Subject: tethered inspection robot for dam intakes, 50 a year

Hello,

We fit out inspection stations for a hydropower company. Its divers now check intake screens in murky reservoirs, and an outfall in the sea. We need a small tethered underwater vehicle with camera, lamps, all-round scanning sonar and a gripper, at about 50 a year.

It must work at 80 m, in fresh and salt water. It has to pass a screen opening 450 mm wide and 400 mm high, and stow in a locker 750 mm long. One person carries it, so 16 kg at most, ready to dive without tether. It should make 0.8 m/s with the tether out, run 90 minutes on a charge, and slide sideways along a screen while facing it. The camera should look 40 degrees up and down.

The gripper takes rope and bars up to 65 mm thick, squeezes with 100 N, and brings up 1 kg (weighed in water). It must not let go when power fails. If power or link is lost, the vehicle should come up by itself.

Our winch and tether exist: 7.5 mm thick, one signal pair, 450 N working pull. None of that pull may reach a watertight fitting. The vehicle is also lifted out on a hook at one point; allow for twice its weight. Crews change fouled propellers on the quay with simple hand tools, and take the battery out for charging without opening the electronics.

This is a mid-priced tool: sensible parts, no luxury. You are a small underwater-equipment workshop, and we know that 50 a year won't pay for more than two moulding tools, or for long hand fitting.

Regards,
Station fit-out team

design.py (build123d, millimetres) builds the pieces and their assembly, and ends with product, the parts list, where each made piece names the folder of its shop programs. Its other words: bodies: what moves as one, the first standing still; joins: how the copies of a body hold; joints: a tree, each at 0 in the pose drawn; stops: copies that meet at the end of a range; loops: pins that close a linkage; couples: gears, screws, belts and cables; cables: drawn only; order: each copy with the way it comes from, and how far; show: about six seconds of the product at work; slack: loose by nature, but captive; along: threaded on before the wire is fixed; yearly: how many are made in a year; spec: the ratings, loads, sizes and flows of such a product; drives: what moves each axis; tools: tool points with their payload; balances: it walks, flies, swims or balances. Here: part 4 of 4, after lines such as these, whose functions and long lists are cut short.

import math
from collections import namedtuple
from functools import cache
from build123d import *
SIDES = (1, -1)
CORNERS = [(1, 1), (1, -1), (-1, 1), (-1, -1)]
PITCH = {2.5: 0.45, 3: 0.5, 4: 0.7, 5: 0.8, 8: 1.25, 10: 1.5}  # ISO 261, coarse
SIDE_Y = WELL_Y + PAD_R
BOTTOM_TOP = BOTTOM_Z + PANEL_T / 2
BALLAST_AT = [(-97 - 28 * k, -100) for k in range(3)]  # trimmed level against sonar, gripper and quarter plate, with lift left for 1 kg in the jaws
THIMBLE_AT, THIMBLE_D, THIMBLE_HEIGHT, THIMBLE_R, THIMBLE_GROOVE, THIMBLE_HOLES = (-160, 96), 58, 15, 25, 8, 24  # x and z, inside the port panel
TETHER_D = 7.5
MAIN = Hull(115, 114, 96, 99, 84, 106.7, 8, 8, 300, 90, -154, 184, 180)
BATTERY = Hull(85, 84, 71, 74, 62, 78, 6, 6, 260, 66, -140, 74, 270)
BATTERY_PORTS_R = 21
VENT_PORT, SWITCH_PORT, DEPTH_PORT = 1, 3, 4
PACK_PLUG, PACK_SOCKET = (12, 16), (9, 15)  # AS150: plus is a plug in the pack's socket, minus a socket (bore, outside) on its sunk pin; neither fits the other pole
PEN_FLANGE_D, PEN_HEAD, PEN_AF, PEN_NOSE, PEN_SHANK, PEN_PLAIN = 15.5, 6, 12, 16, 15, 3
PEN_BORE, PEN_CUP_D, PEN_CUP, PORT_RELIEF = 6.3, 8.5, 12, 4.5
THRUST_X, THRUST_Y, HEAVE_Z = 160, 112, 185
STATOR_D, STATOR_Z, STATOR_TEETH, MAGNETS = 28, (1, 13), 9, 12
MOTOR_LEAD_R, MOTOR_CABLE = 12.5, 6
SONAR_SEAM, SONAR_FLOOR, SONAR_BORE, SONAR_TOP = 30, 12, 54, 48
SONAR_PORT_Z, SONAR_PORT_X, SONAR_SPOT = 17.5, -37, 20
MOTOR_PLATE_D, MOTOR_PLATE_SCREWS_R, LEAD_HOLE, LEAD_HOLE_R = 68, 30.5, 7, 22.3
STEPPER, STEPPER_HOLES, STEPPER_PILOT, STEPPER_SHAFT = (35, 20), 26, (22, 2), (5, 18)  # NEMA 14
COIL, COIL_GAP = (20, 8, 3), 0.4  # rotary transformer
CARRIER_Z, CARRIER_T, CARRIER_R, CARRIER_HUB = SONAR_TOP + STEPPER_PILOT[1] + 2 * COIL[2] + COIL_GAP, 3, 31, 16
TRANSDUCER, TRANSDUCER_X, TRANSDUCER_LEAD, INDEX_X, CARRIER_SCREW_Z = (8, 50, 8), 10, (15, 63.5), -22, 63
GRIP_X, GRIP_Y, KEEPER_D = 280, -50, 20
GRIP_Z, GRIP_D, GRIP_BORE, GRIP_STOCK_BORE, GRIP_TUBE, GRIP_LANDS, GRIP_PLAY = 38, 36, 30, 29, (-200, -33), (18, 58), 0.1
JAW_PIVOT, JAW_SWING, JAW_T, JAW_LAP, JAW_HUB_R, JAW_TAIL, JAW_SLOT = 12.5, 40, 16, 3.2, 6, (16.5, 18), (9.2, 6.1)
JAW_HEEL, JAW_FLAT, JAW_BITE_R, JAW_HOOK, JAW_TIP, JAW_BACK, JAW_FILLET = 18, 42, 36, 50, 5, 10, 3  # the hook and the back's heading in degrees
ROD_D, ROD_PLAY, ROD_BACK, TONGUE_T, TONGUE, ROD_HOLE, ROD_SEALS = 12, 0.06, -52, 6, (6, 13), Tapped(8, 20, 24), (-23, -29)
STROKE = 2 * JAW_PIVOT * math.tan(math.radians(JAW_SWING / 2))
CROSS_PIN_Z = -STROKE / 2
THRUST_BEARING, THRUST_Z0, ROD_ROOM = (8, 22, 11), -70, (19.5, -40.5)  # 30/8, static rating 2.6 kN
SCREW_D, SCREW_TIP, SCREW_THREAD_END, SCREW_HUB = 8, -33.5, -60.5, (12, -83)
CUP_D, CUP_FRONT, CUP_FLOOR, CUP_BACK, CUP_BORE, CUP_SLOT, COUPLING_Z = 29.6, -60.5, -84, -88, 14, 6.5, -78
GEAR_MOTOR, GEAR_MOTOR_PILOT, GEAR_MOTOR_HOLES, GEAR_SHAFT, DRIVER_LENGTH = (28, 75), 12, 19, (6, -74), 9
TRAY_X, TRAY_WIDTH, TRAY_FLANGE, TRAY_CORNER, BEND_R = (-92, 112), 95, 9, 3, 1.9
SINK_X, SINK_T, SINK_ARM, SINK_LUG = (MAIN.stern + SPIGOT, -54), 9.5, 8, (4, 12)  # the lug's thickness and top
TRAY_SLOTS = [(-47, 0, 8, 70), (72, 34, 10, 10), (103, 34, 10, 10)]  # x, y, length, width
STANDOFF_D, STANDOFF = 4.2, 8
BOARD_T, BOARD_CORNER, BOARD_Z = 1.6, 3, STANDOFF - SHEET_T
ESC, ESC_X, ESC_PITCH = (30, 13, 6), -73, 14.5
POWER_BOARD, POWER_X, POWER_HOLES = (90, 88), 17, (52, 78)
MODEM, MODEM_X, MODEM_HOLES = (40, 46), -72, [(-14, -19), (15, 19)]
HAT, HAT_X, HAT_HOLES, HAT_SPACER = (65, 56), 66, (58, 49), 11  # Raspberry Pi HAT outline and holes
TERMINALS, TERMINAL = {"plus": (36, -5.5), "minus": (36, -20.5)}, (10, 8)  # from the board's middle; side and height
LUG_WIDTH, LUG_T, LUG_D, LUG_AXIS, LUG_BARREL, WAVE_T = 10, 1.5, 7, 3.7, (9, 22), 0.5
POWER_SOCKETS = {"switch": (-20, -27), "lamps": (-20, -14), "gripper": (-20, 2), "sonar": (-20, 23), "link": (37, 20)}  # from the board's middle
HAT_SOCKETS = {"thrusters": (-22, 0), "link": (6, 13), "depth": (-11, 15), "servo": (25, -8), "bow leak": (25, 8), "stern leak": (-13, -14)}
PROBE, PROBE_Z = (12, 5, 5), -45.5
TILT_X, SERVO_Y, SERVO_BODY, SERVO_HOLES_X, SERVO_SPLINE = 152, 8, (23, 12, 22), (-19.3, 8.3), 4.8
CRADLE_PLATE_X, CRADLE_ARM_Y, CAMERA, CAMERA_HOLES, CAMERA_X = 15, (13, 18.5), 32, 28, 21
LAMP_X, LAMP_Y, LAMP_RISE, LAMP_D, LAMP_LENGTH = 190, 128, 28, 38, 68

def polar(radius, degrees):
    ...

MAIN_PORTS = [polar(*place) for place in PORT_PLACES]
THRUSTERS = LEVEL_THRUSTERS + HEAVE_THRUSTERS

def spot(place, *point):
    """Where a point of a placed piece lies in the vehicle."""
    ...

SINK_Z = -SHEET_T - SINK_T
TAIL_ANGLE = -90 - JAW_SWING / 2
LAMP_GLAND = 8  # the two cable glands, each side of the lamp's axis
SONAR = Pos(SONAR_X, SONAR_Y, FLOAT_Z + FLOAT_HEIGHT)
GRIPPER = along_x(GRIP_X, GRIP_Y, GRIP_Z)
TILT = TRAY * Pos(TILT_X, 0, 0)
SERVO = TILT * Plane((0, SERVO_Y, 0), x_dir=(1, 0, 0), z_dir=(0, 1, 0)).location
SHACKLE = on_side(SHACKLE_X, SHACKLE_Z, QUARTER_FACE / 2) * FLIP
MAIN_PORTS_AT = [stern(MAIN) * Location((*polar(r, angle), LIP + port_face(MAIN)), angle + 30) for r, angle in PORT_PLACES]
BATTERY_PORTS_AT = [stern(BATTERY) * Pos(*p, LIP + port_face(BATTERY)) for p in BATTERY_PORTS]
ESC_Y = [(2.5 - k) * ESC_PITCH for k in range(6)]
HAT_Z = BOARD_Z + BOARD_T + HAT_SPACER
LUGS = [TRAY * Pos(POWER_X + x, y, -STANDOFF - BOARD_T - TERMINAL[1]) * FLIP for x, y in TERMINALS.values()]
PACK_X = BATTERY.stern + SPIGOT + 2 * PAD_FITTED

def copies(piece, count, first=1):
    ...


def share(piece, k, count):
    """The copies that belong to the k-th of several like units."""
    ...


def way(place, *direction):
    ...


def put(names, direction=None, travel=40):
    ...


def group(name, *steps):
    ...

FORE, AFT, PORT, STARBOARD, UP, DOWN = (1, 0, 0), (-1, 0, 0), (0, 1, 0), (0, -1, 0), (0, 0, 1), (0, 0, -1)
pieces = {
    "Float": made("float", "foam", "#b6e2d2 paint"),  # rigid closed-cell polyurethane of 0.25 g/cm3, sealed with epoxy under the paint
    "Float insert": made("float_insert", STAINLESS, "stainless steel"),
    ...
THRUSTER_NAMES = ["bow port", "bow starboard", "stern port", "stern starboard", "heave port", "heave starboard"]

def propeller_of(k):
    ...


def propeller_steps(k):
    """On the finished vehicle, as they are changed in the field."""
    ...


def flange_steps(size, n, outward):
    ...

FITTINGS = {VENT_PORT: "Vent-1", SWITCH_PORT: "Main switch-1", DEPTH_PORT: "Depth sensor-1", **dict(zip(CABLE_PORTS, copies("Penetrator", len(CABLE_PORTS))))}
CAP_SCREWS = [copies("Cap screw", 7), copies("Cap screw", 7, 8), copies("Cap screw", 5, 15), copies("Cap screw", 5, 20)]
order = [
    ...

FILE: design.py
    group("battery stern", *flange_steps("Battery", 1, AFT), put("@battery rear cap", AFT, 20), put(CAP_SCREWS[2] + ["Key screw-3"], AFT, 20)),
    group("battery bow", *flange_steps("Battery", 2, FORE), put("Battery front cap-1", FORE, 10), put(CAP_SCREWS[3] + ["Key screw-4"], FORE, 20)),
    group("pack", put("Battery-1"), {"put": copies("Battery band", 2), "in_place": "wound"}),
    group("stern pad", put("Battery pad-3"), put("Battery pad-1", AFT, 10)),
    group("battery", put("Battery tube-1"), {"put": copies("Battery liner", 2), "in_place": "wound"}, put("@battery bow", FORE, 35), put("Battery pad-2", AFT, 240), put("@pack", AFT, 225),
          put("@stern pad", AFT, 75), put(["Battery plug-1", "Battery socket-1"], AFT, 80), put("@battery stern", AFT, 35), {"put": copies("Battery locking cord", 2), "in_place": "threaded"}),

    group("lead screw", put("Lead screw-1"), put(["Thrust bearing outer-1", "Thrust bearing inner-1"], FORE, 35), put("Lead screw nut-1", FORE, 30)),
    group("gripper motor", put(["Gripper motor-1", "Gripper motor shaft-1"]), put("Gripper driver-1", AFT, 10), put("Shaft key-1", PORT, 10), put("Motor cup-1", FORE, 20), put(copies("Gripper motor screw", 2), FORE, 35),
          put("@lead screw", FORE, 25), put("Coupling screw-1", UP, 20)),
    group("gripper plug", put("Gripper plug-1"), put("Gripper seal-2", FORE, 12), put("Port seal-19", AFT, 10), put("Penetrator-15", AFT, 20)),
    group("gripper", put("Gripper head-1"), put(copies("Rod seal", 2), FORE, 50), put("Gripper seal-1", AFT, 35), put("Push rod-1", AFT, 75), put("Cross pin-1", DOWN, 35), put("Cross pin screw-1", DOWN, 20), put("@gripper motor", AFT, 40),
          *[put(f"Jaw-{n}", (-math.cos(math.radians(TAIL_ANGLE)), -sy * math.sin(math.radians(TAIL_ANGLE)), 0), 50) for n, sy in enumerate(SIDES, 1)],
          put(copies("Jaw pin", 2), UP, 35), put("Pin keeper-1", UP, 15), put("Keeper screw-1", UP, 20), put("Gripper tube-1", AFT, 150), put("@gripper plug", AFT, 25),
          put(["Gripper tube screw-1", "Gripper tube screw-3"], PORT, 40), put(["Gripper tube screw-2", "Gripper tube screw-4"], STARBOARD, 40), {"put": copies("Gripper liner", 2), "in_place": "wound"}),

    group("camera", put("Camera cradle-1"), put("Camera-1", FORE, 10), put(copies("Camera screw", 4), FORE, 25)),
    group("camera head", put("Camera bulkhead-1"), put("Leak probe-2", AFT, 15), put(["Tilt servo-1", "Tilt servo output-1"], PORT, 70), put(copies("Servo screw", 2), PORT, 60), put("Servo horn-1", PORT, 10), put("@camera", PORT, 70), put("Horn screw-1", PORT, 45)),
    # Each fitting is held by its head while its own nut is drawn, the inner ring first.
    group("main cap", put("Main cap-1"), put(copies("Port seal", 15), AFT, 10),
          *[step for k in reversed(range(len(MAIN_PORTS))) for step in (put(FITTINGS[k], AFT, 45), put(f"Bulkhead nut-{k + 1}", FORE, 25))]),
    group("power board", put("Power board-1"), put(copies("Power terminal", 2), DOWN, 10)),
    group("tray", put("Tray-1"), put(["Slot edging-1", *copies("Grommet", 2)], UP, 10), put(copies("Standoff", 4), UP, 25), put(copies("Standoff", 2, 5) + copies("Computer standoff", 4), DOWN, 20),
          put("@power board", DOWN, 15), put(copies("Board screw", 4), DOWN, 25)),
    group("heat sink", put("Heat sink-1"), put(copies("Speed controller", 6), DOWN, 15)),
    group("electronics", *flange_steps("Main", 1, AFT), put("Leak probe-1", FORE, 10), put("@main cap", AFT, 25), put(CAP_SCREWS[0] + ["Key screw-1"], AFT, 40),
          put("@heat sink", FORE, 15), put(copies("Heat sink screw", 4), FORE, 85), put("@tray", UP, 70), put(copies("Tray screw", 4), UP, 65),
          *[put(copies(name, 2), DOWN, 45) for name in ("Cable lug", "Terminal washer", "Terminal screw")],
          put("Tether modem-1", UP, 60), put(copies("Board screw", 2, 5), UP, 60), put("Computer-1", UP, 60),
          put(copies("Autopilot spacer", 4), UP, 60), put("Autopilot board-1", UP, 50), put(copies("Autopilot screw", 4), UP, 50), put("@camera head", FORE, 20), put(copies("Bulkhead screw", 2), DOWN, 70)),
    group("dome end", *flange_steps("Main", 2, FORE), put("Dome-1", FORE, 10), put("Dome ring-1", FORE, 55), put(CAP_SCREWS[1] + ["Key screw-2"], FORE, 65)),
    # The rear cap stays with its potted cables: the tube slides on and off over the bow.
    group("lined tube", put("Main tube-1"), {"put": copies("Main liner", 2), "in_place": "wound"}),
    group("main tube", put("@electronics"), put("@lined tube", FORE, 355), put("@dome end", FORE, 80), {"put": copies("Main locking cord", 2), "in_place": "threaded"}),

    group("sonar head", put("Transducer carrier-1"), put("Carrier insert-1", AFT, 20), put("Transducer-1", FORE, 15), put(["Index magnet-1", "Turning coil-1"], DOWN, 10)),
    group("sonar drive", put(["Sonar motor-1", "Sonar motor shaft-1"]), put("Motor plate-1", UP, 25), put(copies("Sonar grommet", 2), UP, 10), put(copies("Sonar motor screw", 4) + ["Fixed coil-1", "Index sensor-1"], UP, 25)),
    group("sonar boot", put("Sonar cap-1"), put("Sonar band-1", DOWN, 15)),  # the band is closed once the boot is on the base
    group("sonar", put("Sonar base-1"), put("Port seal-20", AFT, 10), put("Sonar penetrator-1", AFT, 20), put(copies("Sonar spacer", 2), UP, 50), put("Sonar board-1", UP, 40),
          put(copies("Sonar board screw", 2), UP, 40), put("@sonar drive", UP, 25), put(copies("Motor plate screw", 3), UP, 35),
          put("@sonar head", UP, 20), put("Carrier screw-1", AFT, 40), put("@sonar boot", UP, 50), put("Oil seal-1", DOWN, 10), put("Oil screw-1", DOWN, 15)),
    group("float", put("Float-1"), put(copies("Float insert", 4), DOWN, 30), put("Sonar mount-1", DOWN, 62), put("@sonar", UP, 10), put(copies("Sonar bolt", 4), DOWN, 72)),

    *[group(f"deck {k + 1}", put(f"Deck panel-{k + 1}"), put(share("Barrel nut", k, 2), UP, 15), put(f"@{THRUSTER_NAMES[k]} thruster", DOWN, 10), put(share("Pad screw", k, 4), UP, 25)) for k in range(4)],
    group("deck", put(copies("Main cradle", 2)), put("@main tube", UP, 80), put(copies("Main strap", 2), UP, 70), put(copies("Strap screw", 4), UP, 80),
          *[step for k, (sx, sy) in enumerate(CORNERS) for step in (put(f"@deck {k + 1}", (0, sy, 0), 70), put(share("Deck screw", k, 2), UP, 70))]),
    group("port panel", put("Port panel-1"), put("Quarter plate-1", PORT, 10), put(["Thimble-1", "Tether clamp-1"], STARBOARD, 10), put(copies("Thimble screw", 2) + copies("Clamp screw", 4), PORT, 45),
          put("Tether clamp-2", STARBOARD, 25), put(copies("Clamp washer", 4), STARBOARD, 15), put(copies("Clamp nut", 4), STARBOARD, 15)),
    *[group(f"side {n}", put(panel), put(f"@{THRUSTER_NAMES[3 + n]} thruster", (0, -sy, 0), 10), put(share("Pad screw", 3 + n, 4), (0, sy, 0), 25)) for n, sy, panel in ((1, 1, "@port panel"), (2, -1, "Starboard panel-1"))],

    put("Bottom panel-1"),
    put(copies("Battery saddle", 2) + copies("Gripper saddle", 2) + copies("Ballast", len(BALLAST_AT)) + copies("Lamp bracket", 2) + copies("Barrel nut", 8, 9), UP, 20),
    put(copies("Battery saddle screw", 4) + copies("Gripper saddle screw", 4) + copies("Ballast screw", len(BALLAST_AT)), DOWN, 30),
    put(copies("Bracket screw", 4), UP, 80),
    put(copies("Lamp", 2), UP, 60), put(["Lamp screw-1"], PORT, 35), put(["Lamp screw-4"], STARBOARD, 35), put(["Lamp screw-2"], STARBOARD, 15), put(["Lamp screw-3"], PORT, 15),
    put("@gripper", UP, 70), put(copies("Gripper strap", 2), UP, 50), put(copies("Strap screw", 4, 9), UP, 60),
    put("@battery", UP, 70), put(copies("Battery strap", 2), UP, 60), put(copies("Strap screw", 4, 5), UP, 70),
    put("@side 1", PORT, 110), put(copies("Frame washer", 3, 4), PORT, 10), put([*copies("Frame screw", 3, 4), "Quarter screw-2"], PORT, 40),
    put("@deck", UP, 120), put(copies("Frame washer", 3), PORT, 10), put([*copies("Frame screw", 3), "Quarter screw-1"], PORT, 40),
    put("@side 2", STARBOARD, 110), put(copies("Frame washer", 8, 7), STARBOARD, 10), put(copies("Frame screw", 8, 7), STARBOARD, 40),
    put("@float", UP, 50), put(copies("Float screw", 4), DOWN, 230),
    *[step for k in range(6) for step in propeller_steps(k)],
    put("Shackle-1", AFT, 30), put("Shackle pin-1", STARBOARD, 40),
]

joins = [
    *[["Float-1", name, "glue"] for name in copies("Float insert", 4) + ["Sonar mount-1"]],
    *[join for k in range(6) for join in (
        *[[f"Bearing tube-{k + 1}", f"{name}-{k + 1}", "glue"] for name in ("Thruster base", "Stator")], [f"Magnet ring-{k + 1}", f"Rotor plate-{k + 1}", "glue"], [f"Rotor shaft-{k + 1}", f"Rotor plate-{k + 1}", "press"],
        *[[name, f"Bearing tube-{k + 1}", "press"] for name in share("Sleeve bearing", k, 2)], *[[name, f"Nozzle-{k + 1}", "press"] for name in share("Pad insert", k, 4)])],
    *[[f"{size} liner-{n}", f"{size} tube-1", "glue"] for size in ("Main", "Battery", "Gripper") for n in (1, 2)],
    *[[f"{size} liner-{n}", f"{size} strap-{n}", "clamp"] for size in ("Main", "Battery", "Gripper") for n in (1, 2)],
    *[[name, "Tray-1", "press"] for name in copies("Standoff", 6) + copies("Computer standoff", 4)],
    *[[name, "Heat sink-1", "glue"] for name in copies("Speed controller", 6)],
    ["Leak probe-1", "Main flange-1", "glue"], ["Leak probe-2", "Camera bulkhead-1", "glue"],
    ["Sonar band-1", "Sonar cap-1", "clamp"], ["Sonar cap-1", "Sonar base-1", "press"], ["Fixed coil-1", "Sonar motor-1", "glue"], ["Index sensor-1", "Motor plate-1", "glue"],
    *[[name, "Transducer carrier-1", "glue"] for name in ("Turning coil-1", "Transducer-1", "Index magnet-1")], ["Carrier insert-1", "Transducer carrier-1", "press"],
    *[join for name in copies("Battery band", 2) for join in ([name, "Battery-1", "glue"], [name, "Battery tube-1", "press"])],
    ["Battery pad-1", "Battery pad-3", "glue"],
    ["Gripper driver-1", "Gripper motor-1", "glue"], *[[name, "Battery-1", "press"] for name in ("Battery plug-1", "Battery socket-1")],
    *[[name, "Power board-1", "solder"] for name in copies("Power terminal", 2)],
]

BEND = 3.3  # a cable's bend radius, in diameters


def cable(d, corners, finish="black rubber", body="frame"):
    """A cable along straights between its corners, each rounded to the bend radius."""
    corners = [Vector(p) for p in corners]
    ways = [(b - a).normalized() for a, b in zip(corners, corners[1:])]
    through = [(corners[0], ways[0])]
    for corner, before, after in zip(corners[1:], ways, ways[1:]):
        half = math.radians(before.get_angle(after)) / 2
        if half > 0.005:
            reach, bulge = BEND * d * math.tan(half), BEND * d * (1 / math.cos(half) - 1)
            middle = [(corner + (after - before).normalized() * bulge, (before + after).normalized())] if half > 0.4 else []
            through += [(corner - before * reach, before), *middle, (corner + after * reach, after)]
    return {"d": d, "finish": finish, "through": [[body, p, w] for p, w in through + [(corners[-1], ways[-1])]]}


def dry(*points):
    """Points inside the main tube, given from its axis."""
    return [(x, y, MAIN.z + z) for x, y, z in points]


def within(place, *points):
    return [spot(place, *p) for p in points]


def port(k, x):
    return x, MAIN_PORTS_AT[k].position.Y, MAIN_PORTS_AT[k].position.Z


def power_socket(name, z):
    return POWER_X + POWER_SOCKETS[name][0], POWER_SOCKETS[name][1], z


def hat_socket(name, z, beside=0):
    return HAT_X + HAT_SOCKETS[name][0], HAT_SOCKETS[name][1] + beside, z


def thruster_cable(k, port_number, *lane):
    """From the windings, out of the nose cone, aft between the tubes, and through its penetrator to its speed controller."""
    esc_y, esc_z = ESC_Y[THRUSTER_PORTS.index(port_number)], ESC_LEAD_Z
    motor = within(THRUSTERS[k], (-MOTOR_LEAD_R, 0, STATOR_Z[1] + 2.6), (-MOTOR_LEAD_R, 0, 47))
    return cable(MOTOR_CABLE, [*motor, *lane, port(port_number, INNER_TURN), port(port_number, -143), *dry((-101, esc_y, esc_z), (ESC_X - ESC[0] / 2, esc_y, esc_z))])


def battery_lead(sy, port_number, terminal, finish, *lane):
    """One pole: its core in the battery tube, the jacketed length in the water, and its core in the main tube.
    From its plug it makes a slack turn round the tube's axis, and behind the cap it hangs in a bight, so that the flange comes out far enough to reach plugs and pull loop
    and is laid aside to starboard for the pack. Both poles' bights turn the same way, so that their fields cancel."""
    plug, shank = PACK_X - PACK_PLUG[1] / 2, BATTERY_PORTS_AT[0].position.X + PEN_SHANK
    half = [(0, 0, 0), (13.3, 15, 44), (20.7, 60, 82), (23.8, 120, 82)]  # distance along the axis, turn round it and lean from it
    stations = [(plug - x, turn, lean) for x, turn, lean in half] + [((plug + shank) / 2, 180, 82)] + [(shank + x, 360 - turn, lean) for x, turn, lean in reversed(half)]
    loop = [["frame", Vector(x, *polar(sy * BATTERY_PORTS_R, turn)) + (0, 0, BATTERY.z), Vector(-polar(1, lean)[0], *polar(sy * polar(1, lean)[1], turn + 90))] for x, turn, lean in stations]
    cup = (shank - PEN_SHANK - PEN_NOSE + PEN_CUP, sy * BATTERY_PORTS_R, BATTERY.z)
    bight = [(BIGHT_X[terminal], sy * BATTERY_PORTS_R - across, BATTERY.z - down) for across, down in ((0, 0), (0, BIGHT), (BIGHT, BIGHT), (BIGHT, 0))]
    top = port(port_number, LEAD_TURN)
    barrel = within(LUGS[list(TERMINALS).index(terminal)], *[(-LUG_BARREL[1] - x, 0, LUG_AXIS) for x in (8, 0)])
    return [{"d": BATTERY_CORE, "finish": finish, "through": loop + [["frame", cup, AFT]]},
            cable(BATTERY_JACKET, [cup, *bight, (*top[:2], BIGHT_TOP), top, port(port_number, CUP_X)]),
            cable(BATTERY_CORE, [port(port_number, CUP_X), port(port_number, -140), *dry(*lane), *barrel], finish)]


THRUSTER_PORTS = [0, 9, 14, 13, 6, 5]
TETHER_PORT, GRIPPER_PORT, LAMP_PORT, MINUS_PORT, PLUS_PORT, SONAR_CABLE_PORT = 10, 11, 12, 7, 8, 2
BATTERY_CORE, BATTERY_JACKET, ESC_LEAD_Z = 5.8, 7.5, SINK_Z - 3.3
INNER_TURN, LEAD_TURN, OUTER_TURN = -205, -210, -213  # the cables turn down close behind the cap, ahead of side panels, float and bumper, and go outboard under the stern thrusters' jets
BIGHT, BIGHT_TOP, BIGHT_X = 50, 110, {"plus": LEAD_TURN, "minus": -200}  # the battery leads' bights: width and drop, upper end, and one behind the other
OVER_FLANGE, BESIDE_FLANGE = 122, 52  # z and y at which cables pass the way of battery flange and pack
CUP_X = MAIN_PORTS_AT[0].position.X - PEN_NOSE + PEN_CUP
NOSE_AT = spot(THRUSTERS[0], -MOTOR_LEAD_R, 0, 47)
POWER_FACE, HAT_FACE = -STANDOFF - BOARD_T, HAT_Z + BOARD_T
SOCKET_Z, HEADER_Z = POWER_FACE - 7, HAT_FACE + 4.3
TETHER_Y, TETHER_AFT = SIDE_Y - THIMBLE_HEIGHT / 2, -241
TETHER_IN, TETHER_OUT, TETHER_TURN = THIMBLE_AT[1] - THIMBLE_R, THIMBLE_AT[1] + THIMBLE_R, THIMBLE_AT[0] + THIMBLE_R
LAMP_BACK, LAMP_Z = LAMP_X - 46, BOTTOM_TOP + LAMP_RISE
LEAD_Y = LEAD_HOLE_R + 0.7

# Supply rails
#   BAT  14.8 V, 80 A slow fuse in the pack: an AS150 plug for plus and an AS150 socket for minus, which can't be swapped; two single leads of 10 mm2, each through penetrators of its own
#        and in a polyurethane jacket where it is wet; crimp lugs screwed to two 150 A terminals; four shunts on the power board.
#        The mean draw is 11.2 A in the sea, the rated one 75 A; fuse, plugs, leads and terminals bear the 120 A peak of all six thrusters for a minute.
#   DRIVE  14.8 V, 67 A with all six thrusters at their rating: from BAT through four transistors, which the red main switch turns on. The switch is the stop: it cuts every drive.
#   TOOL  14.8 V, 10 A fuse, from DRIVE: gripper 4 A at stall, lamps 2 A, sonar 0.4 A.
#   +5V  3 A from the power board's converter, on DRIVE: link cable to the autopilot, three pins each way, and from there computer, modem, camera and servo. +3V3 from the autopilot's regulator.
# Loads and inputs
#   Six thrusters, 20 A peak each: three-core cable to a 30 A speed controller; XT30 lead to the power board, pulse lead to the autopilot. They have no brake or encoder.
#   Gripper motor: its driver, on the gripper cable. Sonar motor, index sensor and (through the rotary transformer) transducer: the sonar board, on the sonar cable. Lamps: chained on the lamp cable.
#   Tilt servo, depth sensor and both leak probes: leads to the autopilot, which carries gyroscope and compass. Camera: USB lead to the computer. Tether: modem, patch lead, computer.
# Each jacket is potted into its penetrator or motor base, and tied to the cradles on its way; resin, ties and the leads' plugs are not drawn
cables = [
    *[thruster_cable(k, p, (NOSE_AT.X, sy * NOSE_AT.Y, 95), (162, sy * 50, 95), (122, sy * 31, 117), (-110, sy * 31, 117), (-160, sy * 27, 122), (INNER_TURN, sy * 27, 122)) for k, p, sy in ((0, 14, 1), (1, 13, -1))],
    *[thruster_cable(k, p, (-NOSE_AT.X, sy * NOSE_AT.Y, 96), (INNER_TURN, sy * 43, 96)) for k, p, sy in ((2, 0, 1), (3, 5, -1))],
    *[thruster_cable(k, p, (0, sy * 66, HEAVE_Z - 47), (-45, sy * 48, 122), (-105, sy * 48, 122), (-165, sy * 34, 122), (INNER_TURN, sy * 34, 122)) for k, p, sy in ((4, 9, 1), (5, 6, -1))],
    *[cable(3, dry((ESC_X + ESC[0] / 2, y + 1.5 * side, ESC_LEAD_Z), (-52, y + 1.5 * side, ESC_LEAD_Z), (-40, y, POWER_FACE - 2.6), (POWER_X - POWER_BOARD[0] / 2 - 6, y, POWER_FACE - 2.6)), "red plastic")
      for y in ESC_Y for side in [math.copysign(1, y)]],
    *[cable(1.5, dry((ESC_X + ESC[0] / 2, y - 4 * side, ESC_LEAD_Z), (TRAY_SLOTS[0][0], y - 4 * side, ESC_LEAD_Z), (TRAY_SLOTS[0][0], y - 4 * side, 20), (-5, y / 2.9, 33),
                     hat_socket("thrusters", 33, y / 5.8), hat_socket("thrusters", HEADER_Z, y / 5.8)), "white plastic") for y in ESC_Y for side in [math.copysign(1, y)]],

    # The two poles run side by side along the bottom, so that their fields cancel at the compass.
    *battery_lead(1, PLUS_PORT, "plus", "red plastic", (-112, 9, -33), (-88, 6, -43), (-45, -5.5, -43), (-4, -5.5, -43)),
    *battery_lead(-1, MINUS_PORT, "minus", "black plastic", (-112, -9, -33), (-88, -6, -43), (-45, -13, -43), (-4, -19, -41)),
    cable(3, [port(SWITCH_PORT, -146), port(SWITCH_PORT, -138), *dry((-120, -29, 10), (-104, -29, -29), power_socket("switch", -29), power_socket("switch", SOCKET_Z))]),
    cable(3, dry(power_socket("link", SOCKET_Z), power_socket("link", -28), (*TRAY_SLOTS[1][:2], -25), (*TRAY_SLOTS[1][:2], 14), (TRAY_SLOTS[1][0], 33, 36), hat_socket("link", 36), hat_socket("link", HEADER_Z)), "grey plastic"),

    # The tether pulls at the port quarter, level with the centre of mass and just under the thrust. Its chafe sleeve runs on past the clamp as a bend restrictor.
    cable(TETHER_D, [port(TETHER_PORT, CUP_X), port(TETHER_PORT, OUTER_TURN), (OUTER_TURN, BESIDE_FLANGE, TETHER_IN), (OUTER_TURN, 78, TETHER_IN), (TETHER_AFT, 122, TETHER_IN),
                     *[(x, TETHER_Y, z) for x, z in ((TETHER_AFT, TETHER_IN), (TETHER_TURN, TETHER_IN), (TETHER_TURN, TETHER_OUT), (-270, TETHER_OUT))]]),
    cable(TETHER_D, [(-270, TETHER_Y, TETHER_OUT), (-312, TETHER_Y, TETHER_OUT), (-321, 246, 245), (-324, 293, 292), (-370, 329, 300), (-435, 347, 308)], "#f0cf2c plastic"),
    cable(2.5, [port(TETHER_PORT, CUP_X), port(TETHER_PORT, -130), *dry((-105, 8, 12), (MODEM_X - MODEM[0] / 2, 8, 12))], "#f0cf2c plastic"),
    cable(4, dry((MODEM_X + MODEM[0] / 2, -10.5, 14), (-30, -10.5, 14), (-5, -18, 14), (HAT_X - 54.5, -18, 14)), "blue plastic"),
    cable(1.5, dry((MODEM_X + MODEM[0] / 2, 10, BOARD_Z + 2.5), (-30, 10, BOARD_Z + 2.5), (-5, 19, 13), (HAT_X - 53.5, 19, 13)), "red plastic"),

    # A loop along the port panel lets the float be lifted off and laid aside.
    cable(4.5, [*within(SONAR, (-17, 0, SONAR_PORT_Z), (-62, 0, SONAR_PORT_Z)), (78, 135, 273), (30, 162, 272), *[(x, 162, z) for x, z in ((30, 95), (150, 95), (150, 26), (66, 26))],
                (62, 100, 106), (40, 57, 106), (-140, 57, 106), (-186, 3.5, OVER_FLANGE), (OUTER_TURN, 3.5, OVER_FLANGE), (OUTER_TURN, 3.5, 165), port(SONAR_CABLE_PORT, OUTER_TURN),
                port(SONAR_CABLE_PORT, -143), *dry((-120, 29, 14), (-102, 29, -32), power_socket("sonar", -32), power_socket("sonar", SOCKET_Z))]),
    cable(1.4, within(SONAR, (18, 0, 23), (23.5, 0, 23), (23.5, 0, 34), (STEPPER[0] / 2, 0, 34)), "red plastic"),
    cable(1.4, within(SONAR, (0, 17, 24), (0, LEAD_Y, 24), (0, LEAD_Y, 52.2), (0, COIL[0] / 2, 52.2)), "white plastic"),
    cable(1.4, within(SONAR, (0, -17, 24), (0, -LEAD_Y, 24), (0, -LEAD_Y, 52.5), (INDEX_X, -17, 52.5), (INDEX_X, -4, 52.5)), "blue plastic"),
    *[cable(1, within(SONAR, (s, COIL[0] / 2, CARRIER_Z - 1.4), (s, TRANSDUCER_LEAD[0], CARRIER_Z - 1.4), (s, TRANSDUCER_LEAD[0], TRANSDUCER_LEAD[1] - s), (TRANSDUCER_X, TRANSDUCER_LEAD[0], TRANSDUCER_LEAD[1] - s)), colour, "sonar head")
      for s, colour in ((0.7, "red plastic"), (-0.7, "black plastic"))],

    cable(4.5, [spot(GRIPPER, 0, 0, CUP_BACK - GEAR_MOTOR[1] - DRIVER_LENGTH), (40, GRIP_Y, GRIP_Z), (36, -74, 66), (30, -57, 106), (-140, -57, 100), (-186, -3.5, OVER_FLANGE), (OUTER_TURN, -3.5, OVER_FLANGE), port(GRIPPER_PORT, OUTER_TURN), port(GRIPPER_PORT, -146),
                *dry((-126, 0, 4), (-108, 0, -33), power_socket("gripper", -33), power_socket("gripper", SOCKET_Z))]),
    cable(4.5, [(LAMP_BACK, -LAMP_Y, LAMP_Z + LAMP_GLAND), (105, -LAMP_Y, LAMP_Z + LAMP_GLAND), (100, -43, 110), (-150, -43, 113), (-185, -27, 113), (OUTER_TURN, -27, 113), port(LAMP_PORT, OUTER_TURN), port(LAMP_PORT, -146),
                *dry((-116, -14.5, 4), (-97, -14.5, -32), power_socket("lamps", -32), power_socket("lamps", SOCKET_Z))]),
    cable(4.5, [(x, sy * y, z) for sy, half in ((-1, 1), (1, -1)) for x, y, z in [(LAMP_BACK, LAMP_Y, LAMP_Z - LAMP_GLAND), (124, LAMP_Y, LAMP_Z - LAMP_GLAND), (124, 96, 50), (146, 72, 66)][::half]]),

    cable(2, [port(DEPTH_PORT, -151), port(DEPTH_PORT, -135), *dry((-90, 0, 38), hat_socket("depth", 36), hat_socket("depth", HEADER_Z))], "blue plastic"),
    cable(1.5, dry((SINK_X[0] + PROBE[2], 0, PROBE_Z), (-112, 0, PROBE_Z), (-112, -36, -28), (-97, -29, -19), (-97, -29, 20), (-20, -24, 32), hat_socket("stern leak", 32), hat_socket("stern leak", HEADER_Z)), "white plastic"),
    cable(1.5, dry((TRAY_X[1] - PROBE[2], 0, PROBE_Z), (100, 0, PROBE_Z), (100, 30, -32), (*TRAY_SLOTS[2][:2], -15), (*TRAY_SLOTS[2][:2], 24), hat_socket("bow leak", 34), hat_socket("bow leak", HEADER_Z)), "white plastic"),
    *[cable(1.1, dry((TILT_X - 17, y - 11, 0), (125, y - 11, 0), (120, y - 16, 20), (110, y - 16, 22), (103, y - 10, 34), hat_socket("servo", 34, y), hat_socket("servo", HEADER_Z, y)), colour)
      for y, colour in ((-1.25, "#d9772a plastic"), (0, "red plastic"), (1.25, "brown plastic"))],
    {"d": 2.5, "finish": "black rubber", "through": [["camera", spot(TILT, CAMERA_X + BOARD_T + 2, -CAMERA / 2, 0), STARBOARD], ["camera", spot(TILT, CAMERA_X - 7, -CAMERA / 2 - 10, 0), AFT],
                                                     *cable(2.5, dry((135, -27, 8), (120, -25, 18), (104, -25, 18), (90, -35, 14), (-8, -35, 22), (-8, 1, 20), (HAT_X - 53.5, 1, 20)))["through"]]},
]

SCREW_TURN = 360 * STROKE / PITCH[SCREW_D]


def spin(*turns):
    return {f"{name} thruster": 360 * n for name, n in zip(THRUSTER_NAMES, turns)}


product = {
    "name": "Inspection ROV with scanning sonar and gripper",
    "yearly": 50,
    "balances": True,  # it swims; on deck it stands on its skids
    "pieces": pieces,
    "bodies": {
        "frame": ["Bottom panel-1"],
        **{f"{name} rotor": [propeller_of(k), *[f"{piece}-{k + 1}" for piece in ("Magnet ring", "Rotor plate", "Rotor shaft", "Collar", "Collar screw", "Tail cone")], *share("Propeller screw", k, 2)]
           for k, name in enumerate(THRUSTER_NAMES)},
        "sonar head": ["Sonar motor shaft-1", "Transducer carrier-1", "Carrier insert-1", "Carrier screw-1", "Transducer-1", "Turning coil-1", "Index magnet-1"],
        "camera": ["Tilt servo output-1", "Servo horn-1", "Camera cradle-1", "Horn screw-1", "Camera-1", *copies("Camera screw", 4)],
        "lead screw": ["Gripper motor shaft-1", "Shaft key-1", "Lead screw-1", "Coupling screw-1", "Thrust bearing inner-1", "Lead screw nut-1"],
        "push rod": ["Push rod-1", "Cross pin-1"],
        "port jaw": ["Jaw-1"],
        "starboard jaw": ["Jaw-2"],
        "shackle": ["Shackle-1", "Shackle pin-1"],
    },
    "joins": joins,
    "joints": [
        *[{"name": f"{name} thruster", "type": "hinge", "on": "frame", "moves": f"{name} rotor", "at": t.position, "axis": way(t, 0, 0, 1)} for name, t in zip(THRUSTER_NAMES, THRUSTERS)],
        {"name": "sonar scan", "type": "hinge", "on": "frame", "moves": "sonar head", "at": spot(SONAR, 0, 0, SONAR_TOP), "axis": UP},
        {"name": "camera tilt", "type": "hinge", "on": "frame", "moves": "camera", "at": SERVO.position, "axis": STARBOARD, "range": [-45, 45]},
        {"name": "gripper screw", "type": "hinge", "on": "frame", "moves": "lead screw", "at": spot(GRIPPER, 0, 0, THRUST_Z0), "axis": AFT, "range": [0, SCREW_TURN]},
        {"name": "gripper rod", "type": "slide", "on": "frame", "moves": "push rod", "at": spot(GRIPPER, 0, 0, ROD_SEALS[0]), "axis": FORE, "range": [0, STROKE]},
        *[{"name": f"{side} jaw", "type": "hinge", "on": "frame", "moves": f"{side} jaw", "at": (GRIP_X, GRIP_Y + sy * JAW_PIVOT, GRIP_Z), "axis": (0, 0, sy), "range": [0, JAW_SWING]}
          for side, sy in zip(("port", "starboard"), SIDES)],
        {"name": "shackle", "type": "hinge", "on": "frame", "moves": "shackle", "at": SHACKLE.position, "axis": PORT, "slack": True},
    ],
    # The driver cuts off at stall: opening, on the rod's collar; closing, on the work or on the jaws' flats.
    "stops": [{"joint": "gripper rod", "at": STROKE, "between": ["Push rod-1", "Gripper head-1"]}, {"joint": "port jaw", "at": 0, "between": ["Jaw-1", "Jaw-2"]}],
    "couples": [{"follows": "gripper rod", "drive": "gripper screw", "ratio": PITCH[SCREW_D] / 360, "between": ["Push rod-1", "Lead screw-1"]}],
    "loops": [{"between": [f"{side} jaw", "push rod"], "type": "slot", "at": spot(GRIPPER, 0, 0, CROSS_PIN_Z), "axis": UP, "along": (polar(1, TAIL_ANGLE)[0], sy * polar(1, TAIL_ANGLE)[1], 0)}
              for side, sy in zip(("port", "starboard"), SIDES)],
    "drives": [
        *[{"joint": f"{name} thruster", "by": [f"Stator-{k + 1}", f"Magnet ring-{k + 1}"], "rated": 0.35, "peak": 0.5, "speed": 3600 * 6} for k, name in enumerate(THRUSTER_NAMES)],
        {"joint": "sonar scan", "by": ["Sonar motor-1", "Sonar motor shaft-1"], "rated": 0.05, "peak": 0.07, "speed": 90},
        {"joint": "camera tilt", "by": ["Tilt servo-1", "Tilt servo output-1"], "rated": 0.1, "peak": 0.25, "speed": 400},
        {"joint": "gripper screw", "by": ["Gripper motor-1", "Gripper motor shaft-1"], "rated": 0.6, "peak": 1.2, "speed": 260 * 6},
    ],
    "tools": [{"on": "Gripper head-1", "at": (GRIP_X + JAW_FLAT, GRIP_Y, GRIP_Z), "payload_kg": 1}],
    "cables": cables,
    "order": order,
    "show": [
        {"light": True, "seconds": 0.3},
        {"move": {**spin(0, 0, 0, 0, 3, -3), "sonar scan": 130, "camera tilt": 35}, "seconds": 1.5},
        {"move": {**spin(3, 3, 3, 3, 4, -4), "sonar scan": 290, "camera tilt": -45, "gripper screw": SCREW_TURN}, "seconds": 1.8},
        {"move": {**spin(4, 4, 4, 4, 5, -5), "sonar scan": 440, "gripper screw": 0}, "seconds": 1.7},
        {"move": {**spin(0, 0, 0, 0, 0, 0), "sonar scan": 570, "camera tilt": 0}, "seconds": 1.5},
    ],
    "spec": {
        "grams": 13000,
        "volts": 14.8,
        "ip": 68,
        "work": [{"drive": "gripper screw", "by": "motor", "out": "port jaw", "travel": JAW_SWING, "newtons": 100 * JAW_FLAT, "rated": 600}],  # 100 N in the middle of the jaws
        "loads": [*[{"on": name, "newtons": 450, "way": AFT} for name in ("Thimble-1", "Tether clamp-2")],  # the tether's working pull
                  {"on": "Quarter plate-1", "newtons": 281, "way": (SHACKLE.position - (0, 0, 130)).normalized(), "at": SHACKLE.position},  # hoisted by the shackle at 2 g, in line with its centre of mass
                  *[{"on": f"Thruster base-{k + 1}", "newtons": 45, "way": way(THRUSTERS[k], 0, 0, 1)} for k in (0, 4)]],  # full thrust
    },
}
